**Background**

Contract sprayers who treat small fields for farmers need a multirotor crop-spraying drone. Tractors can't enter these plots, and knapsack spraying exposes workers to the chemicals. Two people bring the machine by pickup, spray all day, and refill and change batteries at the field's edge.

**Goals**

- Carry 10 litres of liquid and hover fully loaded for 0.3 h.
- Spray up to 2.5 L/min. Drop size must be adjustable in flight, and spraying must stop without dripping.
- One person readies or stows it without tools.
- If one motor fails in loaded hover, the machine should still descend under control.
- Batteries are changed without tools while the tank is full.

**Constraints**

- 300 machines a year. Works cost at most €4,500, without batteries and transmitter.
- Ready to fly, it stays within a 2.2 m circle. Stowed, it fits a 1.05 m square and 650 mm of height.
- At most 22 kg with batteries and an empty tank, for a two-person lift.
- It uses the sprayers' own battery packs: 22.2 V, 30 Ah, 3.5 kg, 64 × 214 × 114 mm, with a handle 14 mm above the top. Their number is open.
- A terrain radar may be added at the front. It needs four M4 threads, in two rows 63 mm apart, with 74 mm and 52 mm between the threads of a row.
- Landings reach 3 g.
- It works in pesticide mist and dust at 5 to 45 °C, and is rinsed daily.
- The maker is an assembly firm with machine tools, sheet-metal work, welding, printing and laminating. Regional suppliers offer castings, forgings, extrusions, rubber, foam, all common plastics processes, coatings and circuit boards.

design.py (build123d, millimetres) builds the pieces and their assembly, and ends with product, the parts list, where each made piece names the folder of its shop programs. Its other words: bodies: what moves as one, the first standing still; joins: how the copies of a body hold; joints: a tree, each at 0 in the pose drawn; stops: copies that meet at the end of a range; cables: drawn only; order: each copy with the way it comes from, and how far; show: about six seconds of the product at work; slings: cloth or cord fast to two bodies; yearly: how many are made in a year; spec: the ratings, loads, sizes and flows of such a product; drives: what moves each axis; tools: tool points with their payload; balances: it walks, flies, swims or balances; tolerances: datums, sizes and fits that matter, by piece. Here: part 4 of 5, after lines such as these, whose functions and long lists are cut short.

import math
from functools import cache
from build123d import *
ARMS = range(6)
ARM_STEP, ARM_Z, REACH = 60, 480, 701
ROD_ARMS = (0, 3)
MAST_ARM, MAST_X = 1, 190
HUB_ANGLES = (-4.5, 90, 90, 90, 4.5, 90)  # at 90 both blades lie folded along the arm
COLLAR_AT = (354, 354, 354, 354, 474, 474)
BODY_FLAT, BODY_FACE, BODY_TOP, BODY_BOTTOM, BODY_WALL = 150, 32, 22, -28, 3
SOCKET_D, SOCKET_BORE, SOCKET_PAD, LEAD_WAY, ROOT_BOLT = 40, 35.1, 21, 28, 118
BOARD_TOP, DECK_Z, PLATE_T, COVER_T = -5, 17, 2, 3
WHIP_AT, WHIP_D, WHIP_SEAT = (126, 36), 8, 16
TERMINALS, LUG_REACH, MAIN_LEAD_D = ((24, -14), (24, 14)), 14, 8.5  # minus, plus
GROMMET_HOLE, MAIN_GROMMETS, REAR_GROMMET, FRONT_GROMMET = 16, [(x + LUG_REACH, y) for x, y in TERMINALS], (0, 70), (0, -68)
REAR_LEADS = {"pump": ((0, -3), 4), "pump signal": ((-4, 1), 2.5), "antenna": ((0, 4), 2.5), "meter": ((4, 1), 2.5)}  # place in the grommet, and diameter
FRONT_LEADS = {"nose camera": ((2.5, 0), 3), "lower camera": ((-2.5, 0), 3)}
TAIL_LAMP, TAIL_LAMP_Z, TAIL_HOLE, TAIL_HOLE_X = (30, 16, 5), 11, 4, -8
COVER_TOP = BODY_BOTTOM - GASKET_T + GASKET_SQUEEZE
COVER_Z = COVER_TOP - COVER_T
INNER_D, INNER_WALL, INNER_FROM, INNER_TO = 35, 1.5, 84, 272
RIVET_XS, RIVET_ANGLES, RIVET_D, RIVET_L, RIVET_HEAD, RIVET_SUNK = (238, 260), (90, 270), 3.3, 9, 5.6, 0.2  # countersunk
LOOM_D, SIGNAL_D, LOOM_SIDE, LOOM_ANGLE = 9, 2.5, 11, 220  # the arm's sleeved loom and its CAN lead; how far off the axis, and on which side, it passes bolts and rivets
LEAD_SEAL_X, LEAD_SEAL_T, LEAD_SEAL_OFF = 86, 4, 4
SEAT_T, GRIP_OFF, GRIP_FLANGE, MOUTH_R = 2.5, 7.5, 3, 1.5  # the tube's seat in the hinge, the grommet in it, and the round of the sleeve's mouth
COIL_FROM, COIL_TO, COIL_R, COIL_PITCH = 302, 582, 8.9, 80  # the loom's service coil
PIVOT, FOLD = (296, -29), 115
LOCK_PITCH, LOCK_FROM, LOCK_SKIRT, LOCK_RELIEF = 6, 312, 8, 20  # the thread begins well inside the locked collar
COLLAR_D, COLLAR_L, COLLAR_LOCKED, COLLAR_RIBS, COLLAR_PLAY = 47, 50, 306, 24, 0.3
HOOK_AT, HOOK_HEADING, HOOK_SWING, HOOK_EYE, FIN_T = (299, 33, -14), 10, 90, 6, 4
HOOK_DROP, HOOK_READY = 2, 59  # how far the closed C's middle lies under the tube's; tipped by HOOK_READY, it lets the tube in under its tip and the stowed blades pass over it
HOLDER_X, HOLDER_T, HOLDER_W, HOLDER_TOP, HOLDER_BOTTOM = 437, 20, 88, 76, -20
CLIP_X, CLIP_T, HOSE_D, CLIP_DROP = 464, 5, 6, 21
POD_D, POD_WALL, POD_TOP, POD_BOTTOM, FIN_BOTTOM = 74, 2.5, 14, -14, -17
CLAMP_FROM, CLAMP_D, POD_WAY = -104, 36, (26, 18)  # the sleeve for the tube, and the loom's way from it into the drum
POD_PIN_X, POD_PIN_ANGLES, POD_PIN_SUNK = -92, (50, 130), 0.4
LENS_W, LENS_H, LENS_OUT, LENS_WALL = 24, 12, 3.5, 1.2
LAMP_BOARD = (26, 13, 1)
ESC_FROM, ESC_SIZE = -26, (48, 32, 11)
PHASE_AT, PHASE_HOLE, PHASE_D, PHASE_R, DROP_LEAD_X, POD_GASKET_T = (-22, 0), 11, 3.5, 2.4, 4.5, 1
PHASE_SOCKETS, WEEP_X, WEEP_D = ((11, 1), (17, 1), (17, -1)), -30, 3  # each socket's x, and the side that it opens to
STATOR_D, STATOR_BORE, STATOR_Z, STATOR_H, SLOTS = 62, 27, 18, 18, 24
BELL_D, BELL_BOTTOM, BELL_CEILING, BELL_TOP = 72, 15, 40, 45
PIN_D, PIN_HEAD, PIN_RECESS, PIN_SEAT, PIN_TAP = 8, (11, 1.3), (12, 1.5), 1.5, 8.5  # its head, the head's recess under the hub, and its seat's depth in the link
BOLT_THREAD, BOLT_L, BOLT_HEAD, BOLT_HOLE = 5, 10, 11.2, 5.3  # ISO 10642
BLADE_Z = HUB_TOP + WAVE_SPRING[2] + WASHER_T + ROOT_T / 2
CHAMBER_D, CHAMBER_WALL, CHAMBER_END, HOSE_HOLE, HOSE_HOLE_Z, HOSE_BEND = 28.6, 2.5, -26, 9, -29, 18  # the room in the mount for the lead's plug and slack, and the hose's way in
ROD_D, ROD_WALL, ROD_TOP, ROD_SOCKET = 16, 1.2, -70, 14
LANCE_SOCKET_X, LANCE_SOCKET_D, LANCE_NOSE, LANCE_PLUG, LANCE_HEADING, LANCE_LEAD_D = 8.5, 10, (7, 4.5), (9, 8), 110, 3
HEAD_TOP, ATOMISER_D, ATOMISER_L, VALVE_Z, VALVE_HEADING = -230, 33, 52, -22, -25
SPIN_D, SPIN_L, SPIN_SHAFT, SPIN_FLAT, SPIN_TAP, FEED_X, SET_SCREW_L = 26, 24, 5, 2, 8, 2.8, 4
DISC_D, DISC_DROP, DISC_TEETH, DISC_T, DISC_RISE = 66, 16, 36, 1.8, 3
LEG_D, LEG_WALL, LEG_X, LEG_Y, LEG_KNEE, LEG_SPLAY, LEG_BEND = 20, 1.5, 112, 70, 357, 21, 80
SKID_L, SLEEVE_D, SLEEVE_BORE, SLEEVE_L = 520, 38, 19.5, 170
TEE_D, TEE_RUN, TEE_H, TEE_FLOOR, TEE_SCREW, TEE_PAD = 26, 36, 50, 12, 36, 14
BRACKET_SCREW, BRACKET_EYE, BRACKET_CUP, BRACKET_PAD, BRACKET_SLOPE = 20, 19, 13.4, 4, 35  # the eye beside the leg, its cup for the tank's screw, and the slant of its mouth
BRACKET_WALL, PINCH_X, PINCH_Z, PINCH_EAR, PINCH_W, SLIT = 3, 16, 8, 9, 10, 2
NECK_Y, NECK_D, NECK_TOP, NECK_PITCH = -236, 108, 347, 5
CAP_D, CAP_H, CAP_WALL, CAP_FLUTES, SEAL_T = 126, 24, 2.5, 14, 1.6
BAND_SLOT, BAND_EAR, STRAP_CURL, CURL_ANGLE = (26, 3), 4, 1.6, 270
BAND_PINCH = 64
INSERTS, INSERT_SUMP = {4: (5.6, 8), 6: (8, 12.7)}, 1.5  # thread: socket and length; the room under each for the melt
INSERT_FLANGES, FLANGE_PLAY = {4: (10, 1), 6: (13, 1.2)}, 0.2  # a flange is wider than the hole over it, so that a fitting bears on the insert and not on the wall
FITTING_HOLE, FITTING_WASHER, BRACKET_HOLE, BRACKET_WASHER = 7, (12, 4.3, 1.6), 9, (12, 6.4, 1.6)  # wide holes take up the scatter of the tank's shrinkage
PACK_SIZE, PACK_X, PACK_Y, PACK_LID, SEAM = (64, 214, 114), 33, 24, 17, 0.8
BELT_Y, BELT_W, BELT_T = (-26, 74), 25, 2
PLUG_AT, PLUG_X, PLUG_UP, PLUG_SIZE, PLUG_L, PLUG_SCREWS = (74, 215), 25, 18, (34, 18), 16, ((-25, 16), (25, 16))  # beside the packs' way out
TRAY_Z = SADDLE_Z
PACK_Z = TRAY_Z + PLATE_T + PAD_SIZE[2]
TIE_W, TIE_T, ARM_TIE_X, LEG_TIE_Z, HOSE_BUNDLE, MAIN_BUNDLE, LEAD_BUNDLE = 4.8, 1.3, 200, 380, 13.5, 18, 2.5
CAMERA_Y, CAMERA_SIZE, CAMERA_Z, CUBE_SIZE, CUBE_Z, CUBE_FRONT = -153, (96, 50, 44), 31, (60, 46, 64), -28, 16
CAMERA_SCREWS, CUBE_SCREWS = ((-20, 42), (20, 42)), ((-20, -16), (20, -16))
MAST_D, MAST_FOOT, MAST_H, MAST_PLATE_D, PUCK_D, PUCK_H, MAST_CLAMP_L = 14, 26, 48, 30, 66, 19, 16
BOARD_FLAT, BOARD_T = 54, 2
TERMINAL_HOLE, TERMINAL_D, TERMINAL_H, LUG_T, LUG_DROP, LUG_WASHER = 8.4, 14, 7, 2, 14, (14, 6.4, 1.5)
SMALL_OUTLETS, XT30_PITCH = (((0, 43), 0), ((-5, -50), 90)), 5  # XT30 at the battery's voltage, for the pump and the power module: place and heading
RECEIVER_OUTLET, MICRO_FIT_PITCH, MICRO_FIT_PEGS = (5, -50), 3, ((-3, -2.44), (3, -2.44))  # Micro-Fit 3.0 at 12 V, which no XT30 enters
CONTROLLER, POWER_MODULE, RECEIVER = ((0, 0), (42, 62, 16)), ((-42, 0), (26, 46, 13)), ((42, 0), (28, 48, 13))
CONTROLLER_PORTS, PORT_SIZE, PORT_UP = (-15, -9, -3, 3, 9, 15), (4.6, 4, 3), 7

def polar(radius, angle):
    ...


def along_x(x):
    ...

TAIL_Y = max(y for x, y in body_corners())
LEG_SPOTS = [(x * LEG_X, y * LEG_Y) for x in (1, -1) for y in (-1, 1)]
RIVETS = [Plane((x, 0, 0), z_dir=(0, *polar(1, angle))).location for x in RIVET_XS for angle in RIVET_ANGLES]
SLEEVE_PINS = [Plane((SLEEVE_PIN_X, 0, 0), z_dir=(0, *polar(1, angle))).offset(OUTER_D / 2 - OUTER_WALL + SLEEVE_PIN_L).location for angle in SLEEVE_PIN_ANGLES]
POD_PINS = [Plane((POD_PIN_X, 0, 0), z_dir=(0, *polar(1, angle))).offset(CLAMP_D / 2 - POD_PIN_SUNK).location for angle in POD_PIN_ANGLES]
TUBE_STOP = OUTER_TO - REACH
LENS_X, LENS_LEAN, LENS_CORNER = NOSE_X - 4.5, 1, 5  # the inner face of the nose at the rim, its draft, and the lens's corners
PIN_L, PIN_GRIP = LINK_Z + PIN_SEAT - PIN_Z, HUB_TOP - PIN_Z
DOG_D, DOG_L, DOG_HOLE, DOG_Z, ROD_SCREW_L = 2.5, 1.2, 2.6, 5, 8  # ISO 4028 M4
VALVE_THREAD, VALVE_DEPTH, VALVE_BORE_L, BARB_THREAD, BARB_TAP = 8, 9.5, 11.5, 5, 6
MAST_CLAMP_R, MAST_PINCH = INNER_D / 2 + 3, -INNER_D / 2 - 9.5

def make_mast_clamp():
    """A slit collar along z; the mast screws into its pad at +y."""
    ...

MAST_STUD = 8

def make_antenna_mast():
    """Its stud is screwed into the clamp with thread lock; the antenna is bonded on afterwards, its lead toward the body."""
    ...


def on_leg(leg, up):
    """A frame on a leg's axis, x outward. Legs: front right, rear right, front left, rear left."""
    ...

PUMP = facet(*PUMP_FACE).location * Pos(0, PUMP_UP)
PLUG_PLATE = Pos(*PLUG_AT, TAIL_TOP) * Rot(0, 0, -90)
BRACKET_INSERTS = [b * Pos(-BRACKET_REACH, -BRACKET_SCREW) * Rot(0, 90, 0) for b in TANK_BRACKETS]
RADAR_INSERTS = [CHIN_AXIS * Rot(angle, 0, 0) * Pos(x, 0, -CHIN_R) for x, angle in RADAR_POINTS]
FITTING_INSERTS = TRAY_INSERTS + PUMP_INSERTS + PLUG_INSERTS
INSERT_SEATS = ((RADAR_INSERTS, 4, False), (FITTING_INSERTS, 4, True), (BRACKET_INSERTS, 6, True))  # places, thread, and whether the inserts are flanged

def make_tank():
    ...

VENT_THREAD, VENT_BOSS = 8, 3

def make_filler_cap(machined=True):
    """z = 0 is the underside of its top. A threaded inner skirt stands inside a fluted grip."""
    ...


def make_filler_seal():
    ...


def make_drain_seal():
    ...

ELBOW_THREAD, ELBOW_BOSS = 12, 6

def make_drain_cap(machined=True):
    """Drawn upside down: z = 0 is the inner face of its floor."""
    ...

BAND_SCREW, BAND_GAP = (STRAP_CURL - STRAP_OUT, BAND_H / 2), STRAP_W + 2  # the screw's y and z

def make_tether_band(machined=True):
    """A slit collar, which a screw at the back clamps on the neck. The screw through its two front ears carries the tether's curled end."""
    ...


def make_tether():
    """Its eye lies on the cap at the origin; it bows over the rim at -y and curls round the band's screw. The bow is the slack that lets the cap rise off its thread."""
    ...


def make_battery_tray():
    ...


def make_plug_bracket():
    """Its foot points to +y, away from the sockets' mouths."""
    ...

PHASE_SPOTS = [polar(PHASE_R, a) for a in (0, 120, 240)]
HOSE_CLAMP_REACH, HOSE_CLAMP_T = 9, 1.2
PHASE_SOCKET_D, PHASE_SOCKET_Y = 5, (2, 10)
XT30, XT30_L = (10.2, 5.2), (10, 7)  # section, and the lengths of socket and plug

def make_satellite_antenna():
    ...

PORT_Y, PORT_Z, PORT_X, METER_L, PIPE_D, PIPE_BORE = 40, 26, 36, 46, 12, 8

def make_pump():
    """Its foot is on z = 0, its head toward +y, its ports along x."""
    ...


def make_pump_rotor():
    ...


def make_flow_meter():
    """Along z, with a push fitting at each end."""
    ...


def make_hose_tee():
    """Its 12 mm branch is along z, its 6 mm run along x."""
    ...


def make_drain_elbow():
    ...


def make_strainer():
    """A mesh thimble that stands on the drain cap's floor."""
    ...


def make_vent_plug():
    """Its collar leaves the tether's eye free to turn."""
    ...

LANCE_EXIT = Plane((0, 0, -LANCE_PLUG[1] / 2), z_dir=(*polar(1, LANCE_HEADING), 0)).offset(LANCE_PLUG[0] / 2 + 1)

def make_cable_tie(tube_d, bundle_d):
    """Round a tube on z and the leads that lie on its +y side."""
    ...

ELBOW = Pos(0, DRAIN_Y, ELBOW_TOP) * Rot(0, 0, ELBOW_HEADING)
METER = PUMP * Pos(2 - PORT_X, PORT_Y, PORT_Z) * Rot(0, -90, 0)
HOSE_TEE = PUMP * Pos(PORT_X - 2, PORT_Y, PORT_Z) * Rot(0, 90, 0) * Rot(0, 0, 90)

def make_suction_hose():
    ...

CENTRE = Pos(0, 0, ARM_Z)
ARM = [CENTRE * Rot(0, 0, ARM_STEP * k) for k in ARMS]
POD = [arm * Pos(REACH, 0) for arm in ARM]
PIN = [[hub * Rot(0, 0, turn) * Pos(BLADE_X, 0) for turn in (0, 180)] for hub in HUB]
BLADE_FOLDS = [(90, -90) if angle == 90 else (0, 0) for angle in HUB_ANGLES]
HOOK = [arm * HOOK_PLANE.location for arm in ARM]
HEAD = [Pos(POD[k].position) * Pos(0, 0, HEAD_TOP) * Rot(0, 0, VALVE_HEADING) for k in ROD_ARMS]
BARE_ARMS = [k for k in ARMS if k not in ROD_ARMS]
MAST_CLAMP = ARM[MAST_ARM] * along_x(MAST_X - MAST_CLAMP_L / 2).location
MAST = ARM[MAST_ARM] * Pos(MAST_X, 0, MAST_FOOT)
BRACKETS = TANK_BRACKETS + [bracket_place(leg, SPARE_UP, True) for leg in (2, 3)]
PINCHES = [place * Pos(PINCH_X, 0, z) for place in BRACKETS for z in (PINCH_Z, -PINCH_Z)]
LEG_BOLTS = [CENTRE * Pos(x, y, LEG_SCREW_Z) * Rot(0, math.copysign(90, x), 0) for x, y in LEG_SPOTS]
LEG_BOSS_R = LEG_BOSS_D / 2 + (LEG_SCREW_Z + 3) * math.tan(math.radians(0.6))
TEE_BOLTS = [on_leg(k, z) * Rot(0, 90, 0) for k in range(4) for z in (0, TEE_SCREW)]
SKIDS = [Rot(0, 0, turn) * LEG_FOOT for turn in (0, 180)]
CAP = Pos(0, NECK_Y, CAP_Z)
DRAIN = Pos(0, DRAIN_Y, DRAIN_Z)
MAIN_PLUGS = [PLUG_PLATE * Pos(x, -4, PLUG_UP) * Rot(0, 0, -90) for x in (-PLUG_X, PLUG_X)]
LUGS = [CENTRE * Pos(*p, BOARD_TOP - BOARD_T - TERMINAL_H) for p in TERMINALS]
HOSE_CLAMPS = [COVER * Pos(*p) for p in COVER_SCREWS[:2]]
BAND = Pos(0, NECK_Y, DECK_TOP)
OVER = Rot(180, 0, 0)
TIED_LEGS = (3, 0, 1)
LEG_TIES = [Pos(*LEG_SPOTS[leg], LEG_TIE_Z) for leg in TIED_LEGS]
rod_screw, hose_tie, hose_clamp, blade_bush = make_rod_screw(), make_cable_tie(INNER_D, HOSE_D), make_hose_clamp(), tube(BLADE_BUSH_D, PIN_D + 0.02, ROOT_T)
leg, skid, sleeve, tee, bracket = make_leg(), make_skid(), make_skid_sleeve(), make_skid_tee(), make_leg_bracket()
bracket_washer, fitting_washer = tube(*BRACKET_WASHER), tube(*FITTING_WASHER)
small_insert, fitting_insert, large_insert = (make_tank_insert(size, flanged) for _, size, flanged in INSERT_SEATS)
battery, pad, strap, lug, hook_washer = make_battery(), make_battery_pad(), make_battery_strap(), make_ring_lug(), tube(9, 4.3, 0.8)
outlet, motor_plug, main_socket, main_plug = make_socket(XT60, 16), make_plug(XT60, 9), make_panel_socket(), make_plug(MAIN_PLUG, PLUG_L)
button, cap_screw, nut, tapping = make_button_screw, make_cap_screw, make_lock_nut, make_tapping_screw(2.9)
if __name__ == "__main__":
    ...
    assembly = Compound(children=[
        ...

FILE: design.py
        MAST_CLAMP * make_mast_clamp(),  # Mast clamp-1
        MAST * make_antenna_mast(),  # Antenna mast-1
        MAST * Pos(0, 0, MAST_H) * make_satellite_antenna(),  # Satellite antenna-1
        *[Pos(0, y) * Rot(0, 0, 0 if x > 0 else 180) * leg for x, y in LEG_SPOTS],  # Leg
        *[place * Pos(0, 0, LEG_BOSS_R) * button(3, 35) for place in LEG_BOLTS],  # Leg screw
        *[place * OVER * Pos(0, 0, LEG_BOSS_R) * nut(3) for place in LEG_BOLTS],  # Leg nut
        *[on_leg(k, 0) * tee for k in range(4)],  # Skid tee
        *[place * Pos(0, 0, TEE_PAD) * button(3, 35) for place in TEE_BOLTS],  # Tee screw
        *[place * OVER * Pos(0, 0, TEE_PAD) * nut(3) for place in TEE_BOLTS],  # Tee nut
        *[place * skid for place in SKIDS],  # Skid
        *[place * Rot(turn, 0, 0) * Pos(0, 0, SKID_L / 2 - SLEEVE_L) * sleeve for place in SKIDS for turn in (90, -90)],  # Skid sleeve
        *[place * bracket for place in BRACKETS],  # Leg bracket
        *[place * Pos(0, PINCH_W / 2) * Rot(-90, 0, 0) * button(3, 16) for place in PINCHES],  # Bracket screw
        MAST_CLAMP * Pos(PINCH_W / 2, MAST_PINCH, MAST_CLAMP_L / 2) * Rot(0, 90, 0) * button(4, 16),  # Pinch screw-1
        *[place * Pos(0, -PINCH_W / 2) * Rot(90, 0, 0) * nut(3) for place in PINCHES],  # Bracket nut
        MAST_CLAMP * Pos(-PINCH_W / 2, MAST_PINCH, MAST_CLAMP_L / 2) * Rot(0, -90, 0) * nut(4),  # Pinch nut-1
        make_tank(),  # Tank-1
        *[place * small_insert for place in RADAR_INSERTS],  # Tank insert M4
        *[place * fitting_insert for place in FITTING_INSERTS],  # Fitting insert
        *[place * large_insert for place in BRACKET_INSERTS],  # Tank insert M6
        *[place * Pos(0, 0, BRACKET_PAD) * bracket_washer for place in BRACKET_INSERTS],  # Tank washer
        *[place * Pos(0, 0, BRACKET_PAD + BRACKET_WASHER[2]) * button(6, 16) for place in BRACKET_INSERTS],  # Tank screw
        *[place * Pos(0, 0, PLATE_T) * fitting_washer for place in FITTING_INSERTS],  # Fitting washer
        *[place * Pos(0, 0, PLATE_T + FITTING_WASHER[2]) * button(4, 10) for place in FITTING_INSERTS],  # Fitting screw
        CAP * make_filler_cap(),  # Filler cap-1
        CAP * Pos(0, 0, -2) * make_filler_seal(),  # Filler seal-1
        CAP * Pos(0, 0, CAP_WALL + VENT_BOSS) * make_vent_plug(),  # Vent plug-1
        CAP * Pos(0, 0, CAP_WALL + VENT_BOSS) * make_tether(),  # Tether-1
        BAND * make_tether_band(),  # Tether band-1
        BAND * Pos(BAND_GAP / 2 + BAND_EAR, *BAND_SCREW) * Rot(0, 90, 0) * button(3, 30),  # Tether screw-1
        BAND * Pos(-BAND_GAP / 2 - BAND_EAR, *BAND_SCREW) * Rot(0, -90, 0) * nut(3),  # Tether nut-1
        BAND * Pos(-PINCH_W / 2, BAND_PINCH, BAND_SCREW[1]) * Rot(0, -90, 0) * nut(3),  # Tether nut-2
        BAND * Pos(PINCH_W / 2, BAND_PINCH, BAND_SCREW[1]) * Rot(0, 90, 0) * button(3, 16),  # Band screw-1
        DRAIN * Rot(0, 180, 0) * make_drain_cap(),  # Drain cap-1
        DRAIN * make_drain_seal(),  # Drain seal-1
        DRAIN * make_strainer(),  # Strainer-1
        ELBOW * make_drain_elbow(),  # Drain elbow-1
        make_suction_hose(),  # Suction hose-1
        PUMP * make_pump(),  # Pump-1
        PUMP * Pos(0, -30, PORT_Z) * Rot(90, 0, 0) * make_pump_rotor(),  # Pump rotor-1
        METER * make_flow_meter(),  # Flow meter-1
        HOSE_TEE * make_hose_tee(),  # Hose tee-1
        Pos(0, 0, TRAY_Z) * make_battery_tray(),  # Battery tray-1
        *[Pos(x, PACK_Y, TRAY_Z + PLATE_T) * pad for x in (PACK_X, -PACK_X)],  # Battery pad
        *[Pos(x, PACK_Y, PACK_Z) * battery for x in (PACK_X, -PACK_X)],  # Battery
        *[Pos(0, y, PACK_Z) * strap for y in BELT_Y],  # Battery strap
        PLUG_PLATE * make_plug_bracket(),  # Plug bracket-1
        *[place * main_socket for place in MAIN_PLUGS],  # Main socket
        *[place * main_plug for place in MAIN_PLUGS],  # Battery plug
        *[ARM[k] * along_x(ARM_TIE_X).location * Rot(0, 0, 180) * hose_tie for k in ROD_ARMS],  # Hose tie
        LEG_TIES[0] * make_cable_tie(LEG_D, HOSE_BUNDLE),  # Bundle tie-1
        LEG_TIES[1] * make_cable_tie(LEG_D, MAIN_BUNDLE),  # Main tie-1
        LEG_TIES[2] * make_cable_tie(LEG_D, LEAD_BUNDLE),  # Lead tie-1
    ])


# ---------------------------------------------------------------- product

UP, DOWN = [0, 0, 1], [0, 0, -1]
ANODISED, POWDERED = "#1a1c20 anodised aluminium", "#1a1c20 paint"
NYLON, BLACK_METAL = ("PA6-GF30", "#1c1e22 plastic"), ("aluminium 6061-T6", ANODISED)


def at(place, x=0, y=0, z=0):
    return [round(v, 3) for v in (place * Pos(x, y, z)).position]


def way(place, x=0, y=0, z=0):
    return [round(v, 6) for v in ((place * Pos(x, y, z)).position - place.position).normalized()]


def one(piece, k):
    return f"{piece}-{k + 1}"


def some(piece, count, k=0):
    """The k-th set of count copies."""
    return [one(piece, count * k + i) for i in range(count)]


def blades(k):
    return some("Blade CCW" if k % 2 else "Blade CW", 2, k // 2)


def stowed(k):
    """What folds a spread rotor's blades along its arm."""
    n = k + 1
    return {} if BLADE_FOLDS[k][0] else {f"rotor {n}": (90 - HUB_ANGLES[k]) * (1 if k % 2 else -1), f"blade {n}a": 90, f"blade {n}b": -90}


def made(name, material, finish, **more):
    return {name: {"folder": name.lower().replace(" ", "_"), "material": material, "finish": finish, **more}}


def bought(name, sold_as, finish=None, **more):
    return {name: {"bought": sold_as, **({"finish": finish} if finish else {}), **more}}


def thread(male, d, pitch, start, end):
    return {"male": male, "d": d, "pitch": pitch, "from": list(start), "to": list(end)}


def insert_sold_as(d, flanged):
    socket, length = INSERTS[d]
    flange = ", with a flange {} x {}".format(*INSERT_FLANGES[d]) if flanged else ""
    return f"knurled heat-set insert M{d} x {length} for polyethylene, for a hole of {socket}{flange}"


def put(copies, source=None, travel=30, **more):
    step = {"put": [copies] if isinstance(copies, str) else copies, **more}
    return {**step, "from": source, "travel": travel} if source else step


def group(name, steps, source, travel, **more):
    return [{"group": name, "steps": steps}, put("@" + name, source, travel, **more)]


MOTOR = "frameless outrunner motor 6218, 180 rpm/V, 44.4 V, 2400 W"
PUMP_NAME = "brushless motor with diaphragm pump head and PWM driver, 44.4 V 60 W, 5 L/min free flow, 3.5 bar"
SPIN_NAME = "sealed brushless atomiser motor 26 x 24, 44.4 V 60 W, 12000 rpm, with CAN driver"
INSERT_NAMES = ("Tank insert M4", "Fitting insert", "Tank insert M6")
PIECES = {
    **made("Centre body", *NYLON), **made("Canopy", "ASA", "#c9c23a plastic"), **made("Canopy gasket", "foam", "black foam"),
    **made("Deck", "phenolic laminate", "#202020 plastic"), **made("Board cover", "phenolic laminate", "#1c1e22 plastic"), **made("Power board", "FR4", "green"),
    **made("Cover gasket", "foam", "black foam"), **made("Lead seal", "foam", "black foam"),
    **made("Camera bracket", "aluminium 5052-H32", ANODISED), **made("Inner tube", *BLACK_METAL), **made("Root ring", "rubber EPDM", "black rubber"),
    **made("Hinge base", *NYLON), **made("Hinge sleeve", *NYLON), **made("Arm hook", *NYLON), **made("Hinge grommet", "rubber EPDM", "black rubber"),
    **made("Lock collar", *NYLON),
    **made("Blade holder", "foam", "#38362f foam"), **made("Hose clip", "acetal (POM)", NYLON[1]),
    **made("Pod top", "aluminium A380", POWDERED), **made("Pod bottom", "aluminium A380", POWDERED), **made("Pod gasket", "rubber EPDM", "black rubber"),
    **made("Lamp lens", "PC", "clear"), **made("Lamp board", "FR4", "white"),
    **made("Motor shaft", "stainless steel 303", "stainless steel"), **made("Bearing spacer", "stainless steel 304", "stainless steel"), **made("Motor bell", *BLACK_METAL),
    **made("Propeller hub", *BLACK_METAL), **made("Propeller link", *BLACK_METAL),
    **made("Blade pin", "stainless steel 303", "stainless steel", threads=[thread(False, BOLT_THREAD, 0.8, (0, 0, PIN_L), (0, 0, PIN_L - PIN_TAP))]),
    **made("Blade CW", "PA6-GF30", "#343a44 plastic"), **made("Blade CCW", "PA6-GF30", "#343a44 plastic"),
    **made("Rod mount", "silicone", "black rubber"), **made("Drop rod", *BLACK_METAL), **made("Atomiser head", *BLACK_METAL), **made("Atomiser disc", "acetal (POM)", NYLON[1]),
    **made("Mount ring", *BLACK_METAL), **made("Feed tube", "stainless steel 316", "stainless steel"), **made("Feed cup", "acetal (POM)", NYLON[1]),
    **made("Mast clamp", *BLACK_METAL), **made("Antenna mast", *BLACK_METAL, threads=[thread(True, 6, 1, (0, 0, -2), (0, 0, -MAST_STUD))]),
    **made("Leg", *BLACK_METAL), **made("Skid", *BLACK_METAL), **made("Skid sleeve", "foam", "#22262c foam"), **made("Skid tee", *NYLON),
    **made("Leg bracket", *NYLON),
    **made("Tank", "HDPE", "#e6e0de plastic"),
    **made("Filler cap", "PP", NYLON[1], threads=[thread(False, VENT_THREAD, 1.25, (0, 0, CAP_WALL + VENT_BOSS), (0, 0, 0))]),
    **made("Drain cap", "PP", NYLON[1], threads=[thread(False, ELBOW_THREAD, 1.5, (0, 0, CAP_WALL + ELBOW_BOSS), (0, 0, 0))]),
    **made("Filler seal", "rubber EPDM", "black rubber"), **made("Drain seal", "rubber EPDM", "black rubber"),
    **made("Tether band", *NYLON), **made("Tether", "PP", NYLON[1], flexible=True),
    **made("Battery tray", "aluminium 5052-H32", ANODISED), **made("Battery pad", "rubber EPDM", "black rubber"), **made("Plug bracket", "aluminium 5052-H32", ANODISED),
    **bought("Outer tube", "roll-wrapped carbon fibre tube 30 x 27, cut to 362 and cross-drilled", "#1b1e24 plastic", material="carbon fibre", grams=75),
    **bought("Stator", MOTOR, "copper", grams=235), **bought("Magnet ring", MOTOR, "steel", grams=85),
    **bought("Bearing outer ring", "BEARING 6900"), **bought("Bearing inner ring", "BEARING 6900"),
    **bought("Speed controller", "potted sensorless FOC speed controller 44.4 V 80 A, CAN, with a switched 12 V lamp outlet and a sealed four-pole socket for fused 44.4 V and CAN", "black plastic", grams=57),
    **bought("Blade bolt", "ISO10642 M5x10 thread lock stainless", "stainless steel", material="stainless steel 304"),
    **bought("Blade bush", "stainless-backed PTFE plain bush 8 x 10 x 8", "stainless steel", material="stainless steel 316", grams=1.7),
    **bought("Wave washer", "three-turn crest-to-crest wave spring 12 x 9, 25 N at 1.5, solid at 0.6, FREE 4.3", "stainless steel", material="stainless spring steel 301", grams=0.2),
    **bought("Preload spring", "bearing preload wave spring 21.6 x 16, 60 N at 1.5, FREE 2.8", "stainless steel", material="stainless spring steel 301", grams=0.5),
    **{name: part for piece in ("Sleeve pin", "Pod pin") for name, part in bought(piece, "countersunk grooved pin 4 x 6, stainless", "blackened steel", material="stainless steel 304", grams=0.7).items()},
    **bought("Hinge rivet", "sealed countersunk aluminium blind rivet 3.2 x 9, black, grip 3 to 4.5", ANODISED, material="aluminium 5052-H32", grams=0.3),
    **bought("Phase seal", "silicone sealing insert 11 mm for three 3.5 mm leads", "black rubber", material="silicone", grams=0.2),
    **bought("Hose clamp", "nylon P-clip for 6 mm hose", "black plastic", material="PA6", grams=0.5),
    **bought("Flight controller", "agricultural flight controller 5 V 5 W, with gyros, barometer, CAN, pump output and flow input", "#2a2a2e plastic", grams=60),
    **bought("Power module", "power module 44.4 V to 5 V 3 A, with voltage sensing", "#2a2a2e plastic", grams=35),
    **bought("Receiver", "2.4 GHz control, telemetry and video receiver 12 V 3 W", "#2a2a2e plastic", grams=30),
    **bought("Whip antenna", "2.4 GHz swivel whip antenna", "black plastic", grams=15),
    **bought("Tail lamp", "sealed status lamp 5 V 1 W", "white plastic", grams=4),
    **bought("Satellite antenna", "GNSS antenna with compass 5 V 0.5 W", "#2c323c plastic", grams=45),
    **bought("Nose camera", "FPV camera with two lamps 12 V 8 W", "#24221f plastic", grams=95, threads=[thread(False, 3, 0.5, (x, 0, z - CAMERA_Z), (x, -8, z - CAMERA_Z)) for x, z in CAMERA_SCREWS]),
    **bought("Lower camera", "survey camera 12 V 3 W", "#24221f plastic", grams=110, threads=[thread(False, 3, 0.5, (x, 0, z - CUBE_Z), (x, -8, z - CUBE_Z)) for x, z in CUBE_SCREWS]),
    **bought("Battery", "lithium polymer battery pack in a hard case, 6S 22.2 V 30 Ah, with protection board and thermistor", "#62666a plastic", grams=3500),
    **bought("Battery strap", "hook-and-loop webbing strap 25 x 600", "black fabric", material="fabric", grams=15, flexible=True),
    **bought("Motor socket", "XT60PW-F board socket 60 A", "yellow plastic", grams=4), **bought("Motor plug", "XT60 plug 60 A", "yellow plastic", grams=4),
    **bought("Outlet socket", "XT30UPB-F board socket 30 A", "yellow plastic", grams=1), **bought("Outlet plug", "XT30 plug 30 A", "yellow plastic", grams=1),
    **bought("Receiver socket", "Micro-Fit 3.0 two-pole upright board socket 5 A", "black plastic", grams=0.6), **bought("Receiver plug", "Micro-Fit 3.0 two-pole latching plug 5 A", "black plastic", grams=0.6),
    **bought("Lance plug", "sealed four-pole elbow plug 9 mm, keyed and latching, field-wireable, 60 V 3 A", "black plastic", grams=3), **bought("Socket cap", "sealing cap for a four-pole socket", "black plastic", material="PA6", grams=0.3),
    **bought("Main socket", "anti-spark snap-in panel socket with 10 mm contacts, 180 A, 400 A peak", "black plastic", grams=30), **bought("Battery plug", "anti-spark plug with 10 mm contacts, 180 A, 400 A peak", "black plastic", grams=26),
    **bought("Terminal", "tinned brass solder-in terminal bush M6, 200 A", "steel", material="brass C360", grams=8, threads=[thread(False, 6, 1, (0, 0, -TERMINAL_H), (0, 0, BOARD_T + 2))]),
    **bought("Terminal washer", "conical spring washer DIN 6796 M6, stainless", "stainless steel", material="stainless spring steel 301", grams=1.4),
    **bought("Ring lug", "tinned copper ring lug M6, 16 mm2, bent 90 degrees", "steel", material="copper", grams=9),

    **{name: part for piece, leads in (("Grommet", "one 8.5 mm lead"), ("Rear grommet", "one 4 mm and three 2.5 mm leads"), ("Front grommet", "two 3 mm leads"))
       for name, part in bought(piece, f"split sealing grommet {GROMMET_HOLE} for a {COVER_T} mm panel and {leads}", "black rubber", material="rubber EPDM", grams=1.5).items()},
    **bought("Pump", PUMP_NAME, "black plastic", grams=330), **bought("Pump rotor", PUMP_NAME, "black plastic", grams=60),
    **bought("Flow meter", "turbine flow meter 5 V, 0.3 to 6 L/min, 12 mm push fittings", "white plastic", grams=40),
    **bought("Hose tee", "push-fit reducing tee 12 to 6 mm", "black plastic", material="acetal (POM)", grams=14),
    **bought("Drain elbow", "push-fit elbow M12 x 1.5 to 12 mm, with sealing ring", "black plastic", material="acetal (POM)", grams=18, threads=[thread(True, ELBOW_THREAD, 1.5, (0, 0, 0), (0, 0, 7))]),
    **bought("Suction hose", "polyurethane hose 12 x 8", "#e8dcd2 plastic", material="TPU", grams=33, tube=PIPE_D),
    **bought("Strainer", "thimble strainer, 50 mesh", "stainless steel", material="PP", grams=4),
    **bought("Vent plug", "breather plug M8", "black plastic", material="PP", grams=2, threads=[thread(True, VENT_THREAD, 1.25, (0, 0, 0), (0, 0, -6))]),
    **bought("Drip valve", "anti-drip valve M8 x 1 with a 4 mm push fitting and sealant-coated thread", "#3a3c42 plastic", material="acetal (POM)", grams=6, threads=[thread(True, VALVE_THREAD, 1, (0, 0, 0), (0, 0, -VALVE_THREAD))]),
    **bought("Hose barb", "barb fitting M5 for 6 x 4 hose, with sealing ring", "stainless steel", material="stainless steel 316", grams=2, threads=[thread(True, BARB_THREAD, 0.8, (0, 0, 0), (0, 0, -BARB_THREAD))]),
    **bought("Rod screw", "dog-point set screw M4 x 8, stainless, thread lock", "blackened steel", material="stainless steel 304", grams=0.5, threads=[thread(True, 4, 0.7, (0, 0, 0), (0, 0, DOG_L + 0.5 - ROD_SCREW_L))]),
    **bought("Mount bush", "spacer bush for M3, 5 x 2.5", "stainless steel", material="stainless steel 304", grams=0.2),
    **bought("Ear clamp", "stepless ear clamp 22.6, 7 x 0.6, stainless", "blackened steel", material="stainless steel 304", grams=2.7),
    **{name: part for piece, length in (("Hose tie", 200), ("Bundle tie", 160), ("Main tie", 160), ("Lead tie", 120))
       for name, part in bought(piece, f"UV-stable cable tie {TIE_W} x {length}", "black plastic", material="PA6", grams=1, flexible=True).items()},
    **bought("Atomiser motor", SPIN_NAME, "black plastic", grams=56), **bought("Atomiser shaft", SPIN_NAME, "stainless steel", grams=4, threads=[thread(False, 3, 0.5, (0, 0, 1 - DISC_DROP), (0, 0, 1 - DISC_DROP + SPIN_TAP))]),
    **{name: part for piece, (_, d, flanged), grams in zip(INSERT_NAMES, INSERT_SEATS, (1.1, 1.6, 3.7))
       for name, part in bought(piece, insert_sold_as(d, flanged), "brass", material="brass C360", grams=grams, threads=[thread(False, d, {4: 0.7, 6: 1}[d], (0, 0, 0), (0, 0, -INSERTS[d][1]))]).items()},
    **bought("Fitting washer", "heavy washer DIN 7349 M4, stainless", "blackened steel", material="stainless steel 304", grams=1.2),
    **bought("Canopy insert", "INSERT M3x4"), **bought("Hook washer", "NYLON M4"), **bought("Blade washer", "NYLON M8"),
    # These screws, nuts and washers are stainless, and black
    **{name: {"bought": sold_as + " stainless", "material": "stainless steel 304", "finish": "blackened steel"} for sold_as, names in {
        "ISO7380 M3x6 nylon patch": ("Canopy screw",), "ISO7380 M3x35": ("Leg screw", "Tee screw"), "ISO7380 M3x30": ("Tether screw",), "ISO7380 M3x16": ("Band screw", "Bracket screw"), "ISO7380 M5x50": ("Root bolt",),
        "ISO7380 M3x8 thread lock": ("Camera screw", "Disc screw"), "ISO7380 M3x10 thread lock": ("Hub screw", "Mount screw"),
        "ISO7380 M4x10 nylon patch": ("Fitting screw",), "ISO7380 M4x16": ("Pinch screw",), "ISO7380 M4x20": ("Hook screw",), "ISO7380 M6x10 thread lock": ("Shaft screw",), "ISO7380 M6x10": ("Terminal screw",), "ISO7380 M6x16 nylon patch": ("Tank screw",),
        "ISO4762 M3x10 thread lock": ("Drum screw",), "ISO7380 M5x35": ("Pivot bolt",), "ISO4026 M4x4 thread lock": ("Set screw",),
        "TAPPING 2.9x9.5": ("Board screw", "Deck screw", "Nose screw"), "TAPPING 2.9x13": ("Cover screw",),
        "ISO10511 M3": ("Leg nut", "Tee nut", "Tether nut", "Bracket nut"), "ISO10511 M4": ("Hook nut", "Pinch nut"), "ISO7040 M5": ("Pivot nut", "Arm nut"), "ISO7089 M6": ("Shaft washer", "Tank washer")}.items() for name in names},
}

BODIES = {"frame": ["Centre body-1"], "filler cap": ["Filler cap-1", "Filler seal-1", "Vent plug-1"], "pump rotor": ["Pump rotor-1"]}
JOINS, JOINTS, STOPS, DRIVES = [], [], [], []
HOLDER_LIFT, PART_FOLD, LOCKED = 120, 75, [360 * (x - COLLAR_LOCKED) // LOCK_PITCH for x in COLLAR_AT]

for k in ARMS:
    n, arm, pod = k + 1, ARM[k], POD[k]
    BODIES[f"arm {n}"] = [one(p, k) for p in ("Hinge sleeve", "Outer tube", "Pod top", "Pod bottom", "Speed controller", "Lamp lens", "Lamp board", "Stator", "Pod gasket", "Phase seal", "Preload spring")] \
        + some("Sleeve pin", 2, k) + some("Pod pin", 2, k) + some("Drum screw", 4, k) + some("Bearing outer ring", 2, k)
    BODIES[f"rotor {n}"] = [one(p, k) for p in ("Motor bell", "Magnet ring", "Motor shaft", "Bearing spacer", "Shaft washer", "Shaft screw", "Propeller hub", "Propeller link")] \
        + some("Bearing inner ring", 2, k) + some("Hub screw", 4, k) + some("Blade washer", 4, k) + some("Wave washer", 2, k) + some("Blade pin", 2, k) + some("Blade bolt", 2, k)
    BODIES.update({f"collar {n}": [one("Lock collar", k)], f"hook {n}": [one("Arm hook", k)], f"holder {n}": [one("Blade holder", k)]})
    # The tubes are bonded in hinge and pod with toughened epoxy, which also keeps the carbon off the aluminium
    JOINS += [[one(a, k), one(b, k), how] for a, b, how in (
        ("Root ring", "Inner tube", "press"), ("Inner tube", "Hinge base", "glue"), ("Outer tube", "Hinge sleeve", "glue"), ("Pod top", "Outer tube", "glue"), ("Speed controller", "Pod bottom", "glue"),
        ("Lamp lens", "Pod top", "glue"), ("Lamp board", "Lamp lens", "glue"), ("Stator", "Pod top", "glue"), ("Magnet ring", "Motor bell", "glue"), ("Motor bell", "Motor shaft", "press"), ("Motor plug", "Motor socket", "press"),
        ("Hinge grommet", "Hinge base", "snap"), ("Phase seal", "Pod top", "press"), ("Lead seal", "Inner tube", "press"))]
    JOINS += [[pin, one(seat, k), "press"] for piece, seat in (("Blade pin", "Propeller hub"), ("Sleeve pin", "Hinge sleeve"), ("Pod pin", "Pod top")) for pin in some(piece, 2, k)]
    JOINS += [[rivet, one("Hinge base", k), "crimp"] for rivet in some("Hinge rivet", len(RIVETS), k)]
    JOINS.append([one("Canopy insert", k), "Centre body-1", "press"])  # knurled and set with heat
    JOINS += [[one("Motor socket", k), "Power board-1", "solder"], *[[ring, one("Pod top", k), how] for ring, how in zip(some("Bearing outer ring", 2, k), ("press", "glue"))]]  # both with retaining compound
    # The pivot bolt pinches the ears, which keeps an unlocked arm where it is put; in flight the collar holds it.
    # To fold it, the neighbour is folded part of the way first and its hook is tipped forward; the blades stay in their holder
    cleared = {f"fold {(k - 1) % 6 + 1}": PART_FOLD, f"hook {(k - 1) % 6 + 1}": HOOK_READY} | stowed(k)
    swung = {f"blade {n}{side}": -fold for side, fold in zip("ab", BLADE_FOLDS[k]) if fold}
    JOINTS += [
        {"name": f"fold {n}", "type": "hinge", "on": "frame", "moves": f"arm {n}", "at": at(arm, *PIVOT), "axis": DOWN, "range": [0, FOLD], "after": cleared,
         "holds_by": [one("Hinge base", k), one("Hinge sleeve", k)]},
        {"name": f"rotor {n}", "type": "hinge", "on": f"arm {n}", "moves": f"rotor {n}", "at": at(pod, z=BELL_TOP), "axis": UP if k % 2 else DOWN},
        # The collar screws over both halves of the hinge for its last four turns; further out it slides and turns freely on the tube
        {"name": f"lock {n}", "type": "screw", "on": f"arm {n}", "moves": f"collar {n}", "at": at(arm, COLLAR_AT[k]), "axis": way(arm, -1), "pitch": LOCK_PITCH,
         "range": [360 * (COLLAR_AT[k] + COLLAR_L - (CLIP_X if k in ROD_ARMS else REACH + CLAMP_FROM)) // LOCK_PITCH, LOCKED[k]], "comes_out": True},
        {"name": f"hook {n}", "type": "hinge", "on": "frame", "moves": f"hook {n}", "at": at(HOOK[k]), "axis": way(HOOK[k], z=-1), "range": [0, HOOK_SWING], "holds_by": [one("Hook washer", k), one("Arm hook", k)]},
        # The foam holder is pulled off the arm before flight
        {"name": f"holder {n}", "type": "slide", "on": f"arm {n}", "moves": f"holder {n}", "at": at(arm, HOLDER_X), "axis": UP, "range": [0, HOLDER_LIFT], "loose": True, "after": swung or {f"rotor {n}": 90}}]
    STOPS += [{"joint": f"fold {n}", "at": angle, "between": [one("Hinge sleeve", k), one("Hinge base", k)]} for angle in (0, FOLD)]
    STOPS += [{"joint": f"hook {n}", "at": angle, "between": [one("Arm hook", k), one("Hinge base", k)]} for angle in (0, HOOK_SWING)]
    for side, blade, pin, fold, washer, bush in zip("ab", blades(k), PIN[k], BLADE_FOLDS[k], some("Blade washer", 4, k)[0::2], some("Blade bush", 2, k)):
        BODIES[f"blade {n}{side}"] = [blade, bush]
        JOINS.append([bush, blade, "press"])
        JOINTS.append({"name": f"blade {n}{side}", "type": "hinge", "on": f"rotor {n}", "moves": f"blade {n}{side}", "at": at(pin, z=BLADE_Z), "axis": UP, "range": [-90 - fold, 90 - fold], "holds_by": [washer, blade]})
    DRIVES.append({"joint": f"rotor {n}", "by": [one("Stator", k), one("Magnet ring", k)], "rated": 1.8, "peak": 3.4, "speed": 39000})

for i, k in enumerate(ROD_ARMS):
    BODIES[f"arm {k + 1}"] += [one(p, i) for p in ("Hose clip", "Rod mount", "Mount ring", "Ear clamp", "Lance plug", "Drop rod", "Atomiser head", "Drip valve", "Feed tube", "Atomiser motor", "Hose barb", "Set screw", "Rod screw")] \
        + some("Mount screw", 2, i) + some("Mount bush", 2, i)
    BODIES[f"disc {i + 1}"] = [one(p, i) for p in ("Atomiser shaft", "Atomiser disc", "Feed cup", "Disc screw")]
    JOINS += [[one("Hose clip", i), one("Outer tube", k), "snap"], [one("Hose tie", i), one("Inner tube", k), "tie"], [one("Lance plug", i), one("Speed controller", k), "press"]]
    JOINS += [[one(a, i), one(b, i), how] for a, b, how in (("Drop rod", "Rod mount", "press"), ("Ear clamp", "Rod mount", "clamp"), ("Feed tube", "Drip valve", "press"), ("Feed cup", "Atomiser disc", "weld"))]
    JOINTS.append({"name": f"atomiser {i + 1}", "type": "hinge", "on": f"arm {k + 1}", "moves": f"disc {i + 1}", "at": at(HEAD[i], z=-ATOMISER_L), "axis": UP})
    DRIVES.append({"joint": f"atomiser {i + 1}", "by": [one("Atomiser motor", i), one("Atomiser shaft", i)], "rated": 0.036, "peak": 0.08, "speed": 72000})

for i, k in enumerate(BARE_ARMS):
    BODIES[f"arm {k + 1}"].append(one("Socket cap", i))
    JOINS.append([one("Socket cap", i), one("Speed controller", k), "press"])

JOINTS += [{"name": "filler cap", "type": "screw", "on": "frame", "moves": "filler cap", "at": at(CAP), "axis": UP, "pitch": NECK_PITCH, "range": [0, 1530], "comes_out": True},
           {"name": "pump", "type": "hinge", "on": "frame", "moves": "pump rotor", "at": at(PUMP, 0, -30, PORT_Z), "axis": way(PUMP, y=1)}]
DRIVES.append({"joint": "pump", "by": ["Pump-1", "Pump rotor-1"], "rated": 0.15, "peak": 0.3, "speed": 18000})
JOINS += [[p, "Deck-1", "glue"] for p in ("Flight controller-1", "Power module-1", "Receiver-1")]  # double-sided foam tape
JOINS += [["Whip antenna-1", "Centre body-1", "glue"], ["Tail lamp-1", "Centre body-1", "glue"], ["Canopy gasket-1", "Centre body-1", "glue"], ["Satellite antenna-1", "Antenna mast-1", "glue"], ["Mast clamp-1", one("Inner tube", MAST_ARM), "clamp"],
          ["Strainer-1", "Drain seal-1", "press"], ["Drain seal-1", "Drain cap-1", "press"], ["Filler seal-1", "Filler cap-1", "press"], ["Flow meter-1", "Pump-1", "press"], ["Hose tee-1", "Pump-1", "press"], ["Suction hose-1", "Drain elbow-1", "press"], ["Suction hose-1", "Flow meter-1", "press"]]
SEALS = [*some("Grommet", 2), "Rear grommet-1", "Front grommet-1"]
JOINS += [[p, "Board cover-1", "snap"] for p in SEALS] + [["Cover gasket-1", "Board cover-1", "glue"], ["Tether band-1", "Tank-1", "clamp"]]
JOINS += [[p, "Power board-1", "solder"] for p in [*some("Terminal", 2), *some("Outlet socket", 2), "Receiver socket-1"]]
JOINS += [[one("Outlet plug", i), one("Outlet socket", i), "press"] for i in range(2)] + [["Receiver plug-1", "Receiver socket-1", "press"]]
JOINS += [[one("Skid sleeve", i), one("Skid", i // 2), "press"] for i in range(4)]
JOINS += [[one("Leg bracket", i), one("Leg", leg), "clamp"] for i, leg in enumerate((0, 1, 2, 3, 2, 3))]
TANK_INSERTS = {one(piece, k): place for piece, (places, _, _) in zip(INSERT_NAMES, INSERT_SEATS) for k, place in enumerate(places)}
JOINS += [[p, "Tank-1", "press"] for p in TANK_INSERTS]  # knurled, and pressed in with heat
TIES = ["Bundle tie-1", "Main tie-1", "Lead tie-1"]
JOINS += [[tie, one("Leg", leg), "tie"] for tie, leg in zip(TIES, TIED_LEGS)]
JOINS += [[pad, "Battery tray-1", "glue"] for pad in some("Battery pad", 2)]
JOINS += [[strap, pack, "tie"] for strap in some("Battery strap", 2) for pack in some("Battery", 2)]
JOINS += [join for i in range(2) for join in ([one("Main socket", i), "Plug bracket-1", "snap"], [one("Battery plug", i), one("Main socket", i), "press"])]


def run(body, place, *points):
    """Points of a cable in one frame: x, y, z, and a direction where it must take a given one."""
    return [[body, at(place, *p[:3]), way(place, *p[3]) if p[3:] else None] for p in points]


def cable(d, finish, *runs):
    points = [p for part in runs for p in part]
    for before, point, after in zip(points[:1] + points, points, points[1:] + points[-1:]):
        turn = [(Vector(b[1]) - Vector(a[1])).normalized() for a, b in ((before, point), (point, after)) if a is not b]
        point[2] = point[2] or [round(v, 4) for v in sum(turn, Vector()).normalized()]
    return {"d": d, "finish": finish, "through": points}


def coil(body, place):
    """The service coil of an arm's loom, in quarter turns. It begins near the side where the loom passes the bolts, and ends opposite its start."""
    step, lead = COIL_PITCH / 4, COIL_R * math.pi / 2
    turned = [LOOM_ANGLE + 45 + 90 * i for i in range(round((COIL_TO - COIL_FROM) / step) + 1)]
    return run(body, place, *[(COIL_FROM + step * i, *polar(COIL_R, angle), (step, *polar(lead, angle + 90))) for i, angle in enumerate(turned)])


def twisted_pair(points, side, turns):
    """The points of the two main leads, which are twisted together so that their fields cancel at the compass."""
    path, side, rows = Spline(*points), Vector(side), []
    count = round(path.length / 24)
    for i in range(count + 1):
        here, ahead = path @ (i / count), path % (i / count)
        side = (side - ahead * side.dot(ahead)).normalized().rotate(Axis((0, 0, 0), ahead), 360 * turns / count * (i > 0))
        rows.append([tuple(here + side * sign * (MAIN_LEAD_D / 2 + 0.1)) for sign in (1, -1)])
    return [run("frame", FLOOR, *lead) for lead in zip(*rows)]


def through(grommet, lead):
    """A lead's way up through its hole in a grommet, and on through the bay."""
    return run("frame", CENTRE * Pos(*grommet) * Pos(*lead[0]), (0, 0, COVER_Z - 2, Z), (0, 0, COVER_TOP + 2, Z), (0, 0, 12, Z))


def to_port(x, side=1):
    """A lead's end in a socket of the flight controller."""
    face = CONTROLLER[1][1] / 2
    return run("frame", CENTRE, *[(x, side * y, UNITS_Z, (0, -side, 0)) for y in (face + 2, face - PORT_SIZE[2])])


X, Y, Z, NX, NY, NZ = (1, 0, 0), (0, 1, 0), (0, 0, 1), (-1, 0, 0), (0, -1, 0), (0, 0, -1)
BLACK, RED, YELLOW, FLOOR = "black rubber", "#b8231c plastic", "#d9b821 plastic", Pos()
UNITS_Z, PLUG_TOP = DECK_Z + PLATE_T + PORT_UP, BOARD_TOP + sum(XT30_L)
PHASE_Z = POD_BOTTOM + POD_WALL + ESC_SIZE[2] + PHASE_SOCKET_D / 2 - 0.3
CABLES = []

# Each signal lead's way from the flight controller to its notch in the deck
TO_CONTROLLER = (((14, 6, 32, Z), (14, 6, 36, Z), (24, 6, 46, X), (44, 6, 45), (62, 6, 38)), ((15, 28, UNITS_Z, Y), (15, 33, UNITS_Z, Y), (18, 44, UNITS_Z + 4), (24, 56, 31)),
                 ((-15, 28, UNITS_Z, Y), (-15, 33, UNITS_Z, Y), (-21, 43, UNITS_Z + 4), (-33, 51, 31)))
for k in ARMS:
    arm, pod, outer = ARM[k], POD[k], f"arm {k + 1}"
    # Supply and CAN lead share one braided sleeve from the seal to the pod. It lies still as far as the hinge's grommet. Beyond, it is heat-set in a coil
    # with 66 mm to spare: a fold draws 46 out of the smooth tube, and the coil takes them back
    loom = (run("frame", arm, (LEAD_SEAL_X + LEAD_SEAL_T / 2, *polar(LEAD_SEAL_OFF, LOOM_ANGLE), (1, *polar(0.25, LOOM_ANGLE))), *[(x, *polar(LOOM_SIDE, LOOM_ANGLE), X) for x in (ROOT_BOLT, RIVET_XS[0], RIVET_XS[1] - 8)],
                (INNER_TO + SEAT_T, *polar(GRIP_OFF, LOOM_ANGLE), X)) + coil(outer, arm)
            + run(outer, pod, (POD_PIN_X + 18, *polar(COIL_R, LOOM_ANGLE), X), (TUBE_STOP, -2, -4, X), (ESC_FROM, -2, -4, X)))
    CABLES += [cable(LOOM_D, BLACK, run("frame", arm, (BOARD_FLAT + 13, -1, -0.9, X)), loom),
               cable(SIGNAL_D, BLACK, run("frame", CENTRE * Rot(0, 0, 180 * (k // 3)), *TO_CONTROLLER[k % 3]), run("frame", arm, (71, 5, 21), (73, 3, 12, NZ)), loom),
               cable(2, RED, run(outer, pod, (ESC_FROM + ESC_SIZE[0], 0, -3, X), (LENS_X - LENS_WALL - LAMP_BOARD[2] - 0.2, 0, -2, X)))]
    # The phase leads lie in a loop round the post, so that the pod opens far enough to plug them in
    for (dx, y), (end, side) in zip(PHASE_SPOTS, PHASE_SOCKETS):
        x, bend, mouth = PHASE_AT[0] + dx, 3 * PHASE_D, PHASE_SOCKET_Y[1]
        CABLES.append(cable(PHASE_D, BLACK, run(outer, pod, (x, y, STATOR_Z - 2.8, NZ), (x, y, PHASE_Z + bend, NZ), (x, y + side * bend, PHASE_Z, (0, side, 0)), ((x + end) / 2, side * (mouth + (end - x) / 2), PHASE_Z, X),
                                                (end, side * mouth, PHASE_Z, (0, -side, 0)), (end, side * (mouth - 6), PHASE_Z, (0, -side, 0)))))

# The hoses leave the tee, climb the left rear leg and follow the side arms; the right one crosses in two clips under the cover, and hangs loose under its arm
ARM_TIE, CLAMP_EYE = (ARM_TIE_X, 0, -(INNER_D + HOSE_D) / 2, X), (HOSE_CLAMP_REACH, -HOSE_D / 2 - 1.1)
HOSE_CROWN, HOSE_TURN = (-FEED_X - HOSE_BEND, 0, HOSE_HOLE_Z + 1.5), polar(HOSE_BEND, 45)
# A lance's lead lies in a loop over the hose, so that the lance can be held 50 mm under the pod while it is plugged in
LANCE_LOOP = ((*LANCE_EXIT.origin + (LANCE_SOCKET_X, 0, FIN_BOTTOM), tuple(LANCE_EXIT.z_dir)), (-11.5, 5, -18.6, (-4, -9, 0)), (-12, -3, -19.5, (2, -9, -2)), (-1.5, -12, -27, (8, 0, -6)),
              (7.4, -5, -38, (2, 6, -8)), (5.5, 2, -55.5, (-3, 1, -10)), (DROP_LEAD_X, 0, ROD_TOP - 10, NZ))
HOSE_WAYS = ((run("frame", HOSE_TEE, (16, 0, 22, X), (21, 0, 22, X)) + run("frame", FLOOR, (-82, 243, 206), (-138, 222, 232), (-134, 140, 290), (-112, 98, 335))
              + run("frame", LEG_TIES[0], (3.1, 14.3, 0, Z)) + run("frame", FLOOR, (-97, 75, 406), (-95, 57, 430)) + [p for clamp in HOSE_CLAMPS[::-1] for p in run("frame", clamp, (-3, *CLAMP_EYE, X), (3, *CLAMP_EYE, X))]
              + run("frame", FLOOR, (98, 38, 441), (116, 14, 441), (155, 1, 449)) + run("frame", ARM[0], ARM_TIE, (RIVET_XS[0] + 10, 0, -31)),
              ((425, 0, -68), (528, 0, -96), (590, 0, -95), (632, 0, -69), (REACH + HOSE_CROWN[0] - HOSE_TURN[0], 0, HOSE_CROWN[2] - HOSE_BEND + HOSE_TURN[1], (1, 0, 1)))),
             (run("frame", HOSE_TEE, (-16, 0, 22, NX)) + run("frame", FLOOR, (-84, 152, 163), (-146, 142, 182), (-160, 112, 240), (-136, 94, 318))
              + run("frame", LEG_TIES[0], (-3.1, 14.3, 0, Z)) + run("frame", FLOOR, (-135, 73, 420), (-152, 20, 446)) + run("frame", ARM[3], ARM_TIE, (RIVET_XS[0] + 10, 0, -26)),
              ((380, 0, -29), (CLIP_X - 6, 0, -CLIP_DROP, X), (CLIP_X + CLIP_T + 6, 0, -CLIP_DROP, X), (585, 0, -26), (630, 0, -28))))
for i, k in enumerate(ROD_ARMS):
    outer, (inner_way, outer_way), floor = f"arm {k + 1}", HOSE_WAYS[i], -ROD_SOCKET
    half_turn = Pos(POD[k].position) * Rot(0, 0, (VALVE_HEADING + 180 - ARM_STEP * k) / 2)
    CABLES += [cable(HOSE_D, BLACK, inner_way, run(outer, ARM[k], *outer_way), run(outer, POD[k], (*HOSE_CROWN, X), (-FEED_X, 0, HOSE_CROWN[2] - HOSE_BEND, NZ), (-FEED_X, 0, ROD_TOP - 10, NZ)),
                     run(outer, half_turn, (FEED_X, 0, (ROD_TOP + HEAD_TOP) / 2, NZ)), run(outer, HEAD[i], (FEED_X, 0, 5, NZ), (FEED_X, 0, floor + 3, NZ))),
               cable(LANCE_LEAD_D, BLACK, run(outer, POD[k], *LANCE_LOOP), run(outer, half_turn, (-DROP_LEAD_X, 0, (ROD_TOP + HEAD_TOP) / 2, NZ)),
                     run(outer, HEAD[i], (-DROP_LEAD_X, 0, 5, NZ), (-DROP_LEAD_X, 0, SPIN_L - ATOMISER_L, NZ)))]

# The packs' leads, the link that puts the packs in series, and the main pair, whose spare length hangs between the right legs
POLE, PACK_END = 8, Pos(0, PACK_Y + PACK_SIZE[1] / 2 - 2, PACK_Z + 64)
FAR_PLUG, NEAR_PLUG = MAIN_PLUGS
for pole, colour in ((POLE, RED), (-POLE, BLACK)):
    CABLES += [cable(MAIN_LEAD_D, colour, run("frame", PACK_END, (pole - PACK_X, 0, 0, Y)), run("frame", NEAR_PLUG, (PLUG_L, pole, 0, NX))),
               cable(MAIN_LEAD_D, colour, run("frame", PACK_END, (pole + PACK_X, 0, 0, Y), (pole + 12, 70, -6, (0, 1, -0.3))), run("frame", FAR_PLUG, (PLUG_L, pole, 0, NX)))]
PLUS, MINUS = twisted_pair(((137, 161, 338), (123, 95, 325), (108, 66, 300), (120, 24, 279), (136, -8, 271), (138, -36, 291), (124, -48, 335), (112, -51, 380), (99, -40, 406), (92, -31, 410)), X, 1.9)
LUG_END = (LUG_REACH, 0, -LUG_DROP, Z), (LUG_REACH, 0, COVER_Z - 2 - BOARD_TOP + BOARD_T + TERMINAL_H, Z)
CABLES += [
    cable(MAIN_LEAD_D, BLACK, run("frame", NEAR_PLUG, (-18, POLE, 0, NX)), run("frame", PLUG_PLATE, (17, 43, 11), (-17, 43, 11)), run("frame", FAR_PLUG, (-18, -POLE, 0, X))),
    cable(MAIN_LEAD_D, RED, run("frame", FAR_PLUG, (-18, POLE, 0, NX)), run("frame", FLOOR, (122, 207, 315)), PLUS, run("frame", FLOOR, (53, 5, 418)), run("frame", LUGS[1], *LUG_END[::-1])),
    cable(MAIN_LEAD_D, BLACK, run("frame", NEAR_PLUG, (-18, -POLE, 0, NX)), MINUS, run("frame", FLOOR, (53, -17, 419)), run("frame", LUGS[0], *LUG_END[::-1])),
    # The pump's supply, its command and the flow meter
    cable(4, BLACK, run("frame", PUMP, (0, 58, 14, Y)), run("frame", FLOOR, (-30, 244, 222), (-100, 254, 236), (-132, 205, 268), (-118, 130, 322)), run("frame", LEG_TIES[0], (0, 20.3, 0, Z)), run("frame", FLOOR, (-84, 84, 424), (-14, 67, 432, X)),
          through(REAR_GROMMET, REAR_LEADS["pump"]), run("frame", CENTRE, *[(0, 55 + y, PLUG_TOP + z) for y, z in (polar(12, a) for a in range(30, 180, 30))], (*SMALL_OUTLETS[0][0], PLUG_TOP, NZ))),
    cable(2.5, BLACK, run("frame", PUMP, (-6, 58, 14, Y)), run("frame", FLOOR, (-27, 249, 224), (-102, 259, 238), (-132, 206, 273), (-115, 131, 324)), run("frame", LEG_TIES[0], (3.4, 19.8, 0, Z)), run("frame", FLOOR, (-82, 88, 423), (-16, 72, 434, X)),
          through(REAR_GROMMET, REAR_LEADS["pump signal"]), run("frame", CENTRE, (-4.5, 58, UNITS_Z + 1, NY)), to_port(-3)),
    cable(2.5, BLACK, run("frame", METER, (12, 3, METER_L / 2, X)), run("frame", FLOOR, (84, 216, 170), (128, 182, 176), (152, 134, 222), (150, 108, 268), (138, 85, 322)), run("frame", LEG_TIES[2], (0, 11.25, 0, Z)), run("frame", FLOOR, (92, 84, 422), (16, 71, 434, NX)),
          through(REAR_GROMMET, REAR_LEADS["meter"]), run("frame", CENTRE, (6.5, 58, UNITS_Z + 1, NY)), to_port(9)),
    # Antennas and tail lamp
    cable(2.5, BLACK, run("frame", MAST, (-24, 0, MAST_H + 1, NZ), (-28, 16, 6), (-24, 30, -30), (-36, 24, -62)), run("frame", CENTRE, (12, 104, -47), (0, 84, -45, NY)),
          through(REAR_GROMMET, REAR_LEADS["antenna"]), run("frame", CENTRE, (1.5, 58, UNITS_Z + 5, NY)), to_port(3)),
    cable(2, BLACK, run("frame", CENTRE, (*WHIP_AT, BODY_BOTTOM + 14, Z), (*WHIP_AT, 18, Z), (116, 33, 27), (80, 19, UNITS_Z), (56, 15, UNITS_Z, NX))),
    cable(3, BLACK, run("frame", CENTRE, (TAIL_HOLE_X, TAIL_Y + 1, TAIL_LAMP_Z, NY), (TAIL_HOLE_X, TAIL_Y - 2, TAIL_LAMP_Z, NY), (-10, 135, 15), (-14, 129, 25), (-12, 115, 33), (-10, 74, UNITS_Z + 3)), to_port(-9)),
    # Cameras; the spare length of one lead hangs down the front leg
    cable(3, BLACK, run("frame", CENTRE, (38, CAMERA_Y - 20, CAMERA_Z - 21, NZ), (44, -164, -22), (74, -122, -58)), run("frame", FLOOR, (110, -88, 392), (113, -88, 340), (114, -90, 284, NZ), (126, -94, 271, (1, -0.3, 0)), (139, -95, 284, Z), (147, -78, 314), (138, -52, 345)),
          run("frame", LEG_TIES[1], (7, 15, 0, (-0.2, -0.2, 1))), run("frame", FLOOR, (112, -52, 412), (86, -58, 430), (15, -68, 433, NX)),
          through(FRONT_GROMMET, FRONT_LEADS["nose camera"]), run("frame", CENTRE, (13, -60, UNITS_Z), (35, -45, UNITS_Z + 1), (40, -24, UNITS_Z, Y))),
    cable(3, BLACK, run("frame", CENTRE, (-2.5, CAMERA_Y, CUBE_Z - 20, Y), (-2.5, -82, -48, Y)), through(FRONT_GROMMET, FRONT_LEADS["lower camera"]), run("frame", CENTRE, (9, -65, UNITS_Z + 7), (41, -49, UNITS_Z + 7), (47, -24, UNITS_Z, Y))),
    # Supplies from the board, and the links on the deck
    cable(3, RED, run("frame", CENTRE, (*SMALL_OUTLETS[1][0], PLUG_TOP, Z), (*SMALL_OUTLETS[1][0], 19, Z), (-18, -49, 35), (-38, -41, UNITS_Z + 4), (-44, -23, UNITS_Z, Y))),
    cable(3, YELLOW, run("frame", CENTRE, (*RECEIVER_OUTLET, PLUG_TOP, Z), (*RECEIVER_OUTLET, 20, Z), (16, -48, 34), (29, -39, UNITS_Z + 6), (33, -24, UNITS_Z + 2, Y))),
    *[cable(3, BLACK, run("frame", CENTRE, (side * 21, y, UNITS_Z, (side, 0, 0)), (side * (abs(unit[0][0]) - unit[1][0] / 2), y, UNITS_Z, (side, 0, 0)))) for side, unit in ((-1, POWER_MODULE), (1, RECEIVER)) for y in (-14, 14)],
]


def arm_steps(k):
    """The loom comes with the controller. It is fed through the tubes, the grommet and the seal as they are joined, and then takes its plugs."""
    n, out, inward, hook = k + 1, way(ARM[k], 1), way(ARM[k], -1), HOOK[k]
    rings = list(zip(some("Bearing outer ring", 2, k), some("Bearing inner ring", 2, k)))
    rotor = [put(one("Motor shaft", k)), put(one("Motor bell", k), DOWN, 45), put(one("Magnet ring", k), DOWN)]
    lid = [put(one("Pod bottom", k)), put(one("Speed controller", k), UP), put(one("Pod gasket", k), UP)]
    lamp = group(f"lamp {n}", [put(one("Lamp lens", k)), put(one("Lamp board", k), inward)], None, 0, path=[[10 * v for v in inward], [0, 0, -30]])
    pod = [put(one("Pod top", k)), *lamp, put(one("Phase seal", k), DOWN), put(list(rings[0]), DOWN), put(one("Preload spring", k), UP), put(one("Bearing spacer", k), UP, 40), put(list(rings[1]), UP), put(one("Stator", k), UP),
           *group(f"rotor {n}", rotor, UP, 40), put(one("Shaft washer", k), DOWN), put(one("Shaft screw", k), DOWN), *group(f"controller {n}", lid, DOWN, 30), put(some("Drum screw", 4, k), DOWN)]
    pins = [put(pin, way(ARM[k] * place, z=1), 10) for pin, place in zip(some("Sleeve pin", 2, k), SLEEVE_PINS)]
    outer = [put(one("Outer tube", k)), put(one("Hinge sleeve", k), inward, 55), *pins, put(one("Lock collar", k), out, 320),
             *group(f"pod {n}", pod, out, 75), *[put(pin, way(ARM[k] * place, z=1), 10) for pin, place in zip(some("Pod pin", 2, k), POD_PINS)]]
    rivets = [put(rivet, way(ARM[k] * place, z=1), 10) for rivet, place in zip(some("Hinge rivet", len(RIVETS), k), RIVETS)]
    arm = [put(one("Inner tube", k)), put(one("Root ring", k), inward, 90), put(one("Hinge base", k), out, 55), *rivets, put(one("Hinge grommet", k), out, 80),
           put(one("Arm hook", k), way(hook, z=-1), 15), put(one("Hook washer", k), way(hook, z=-1), 15), put(one("Hook nut", k), DOWN, 15), put(one("Hook screw", k), way(hook, z=-1), 25),
           *group(f"outer arm {n}", outer, out, 70), put(one("Pivot bolt", k), UP, 50), put(one("Pivot nut", k), DOWN), put(one("Lead seal", k), inward, 15)]
    if k == MAST_ARM:
        arm += [put("Mast clamp-1", inward, 130), put("Pinch screw-1", way(MAST_CLAMP, 1)), put("Pinch nut-1", way(MAST_CLAMP, -1))]
        arm += [arm.pop(1)]
    return [*group(f"whole arm {n}", arm, out, 80), put(one("Root bolt", k), UP, 55), put(one("Arm nut", k), DOWN), put(one("Motor plug", k), out, 10)]
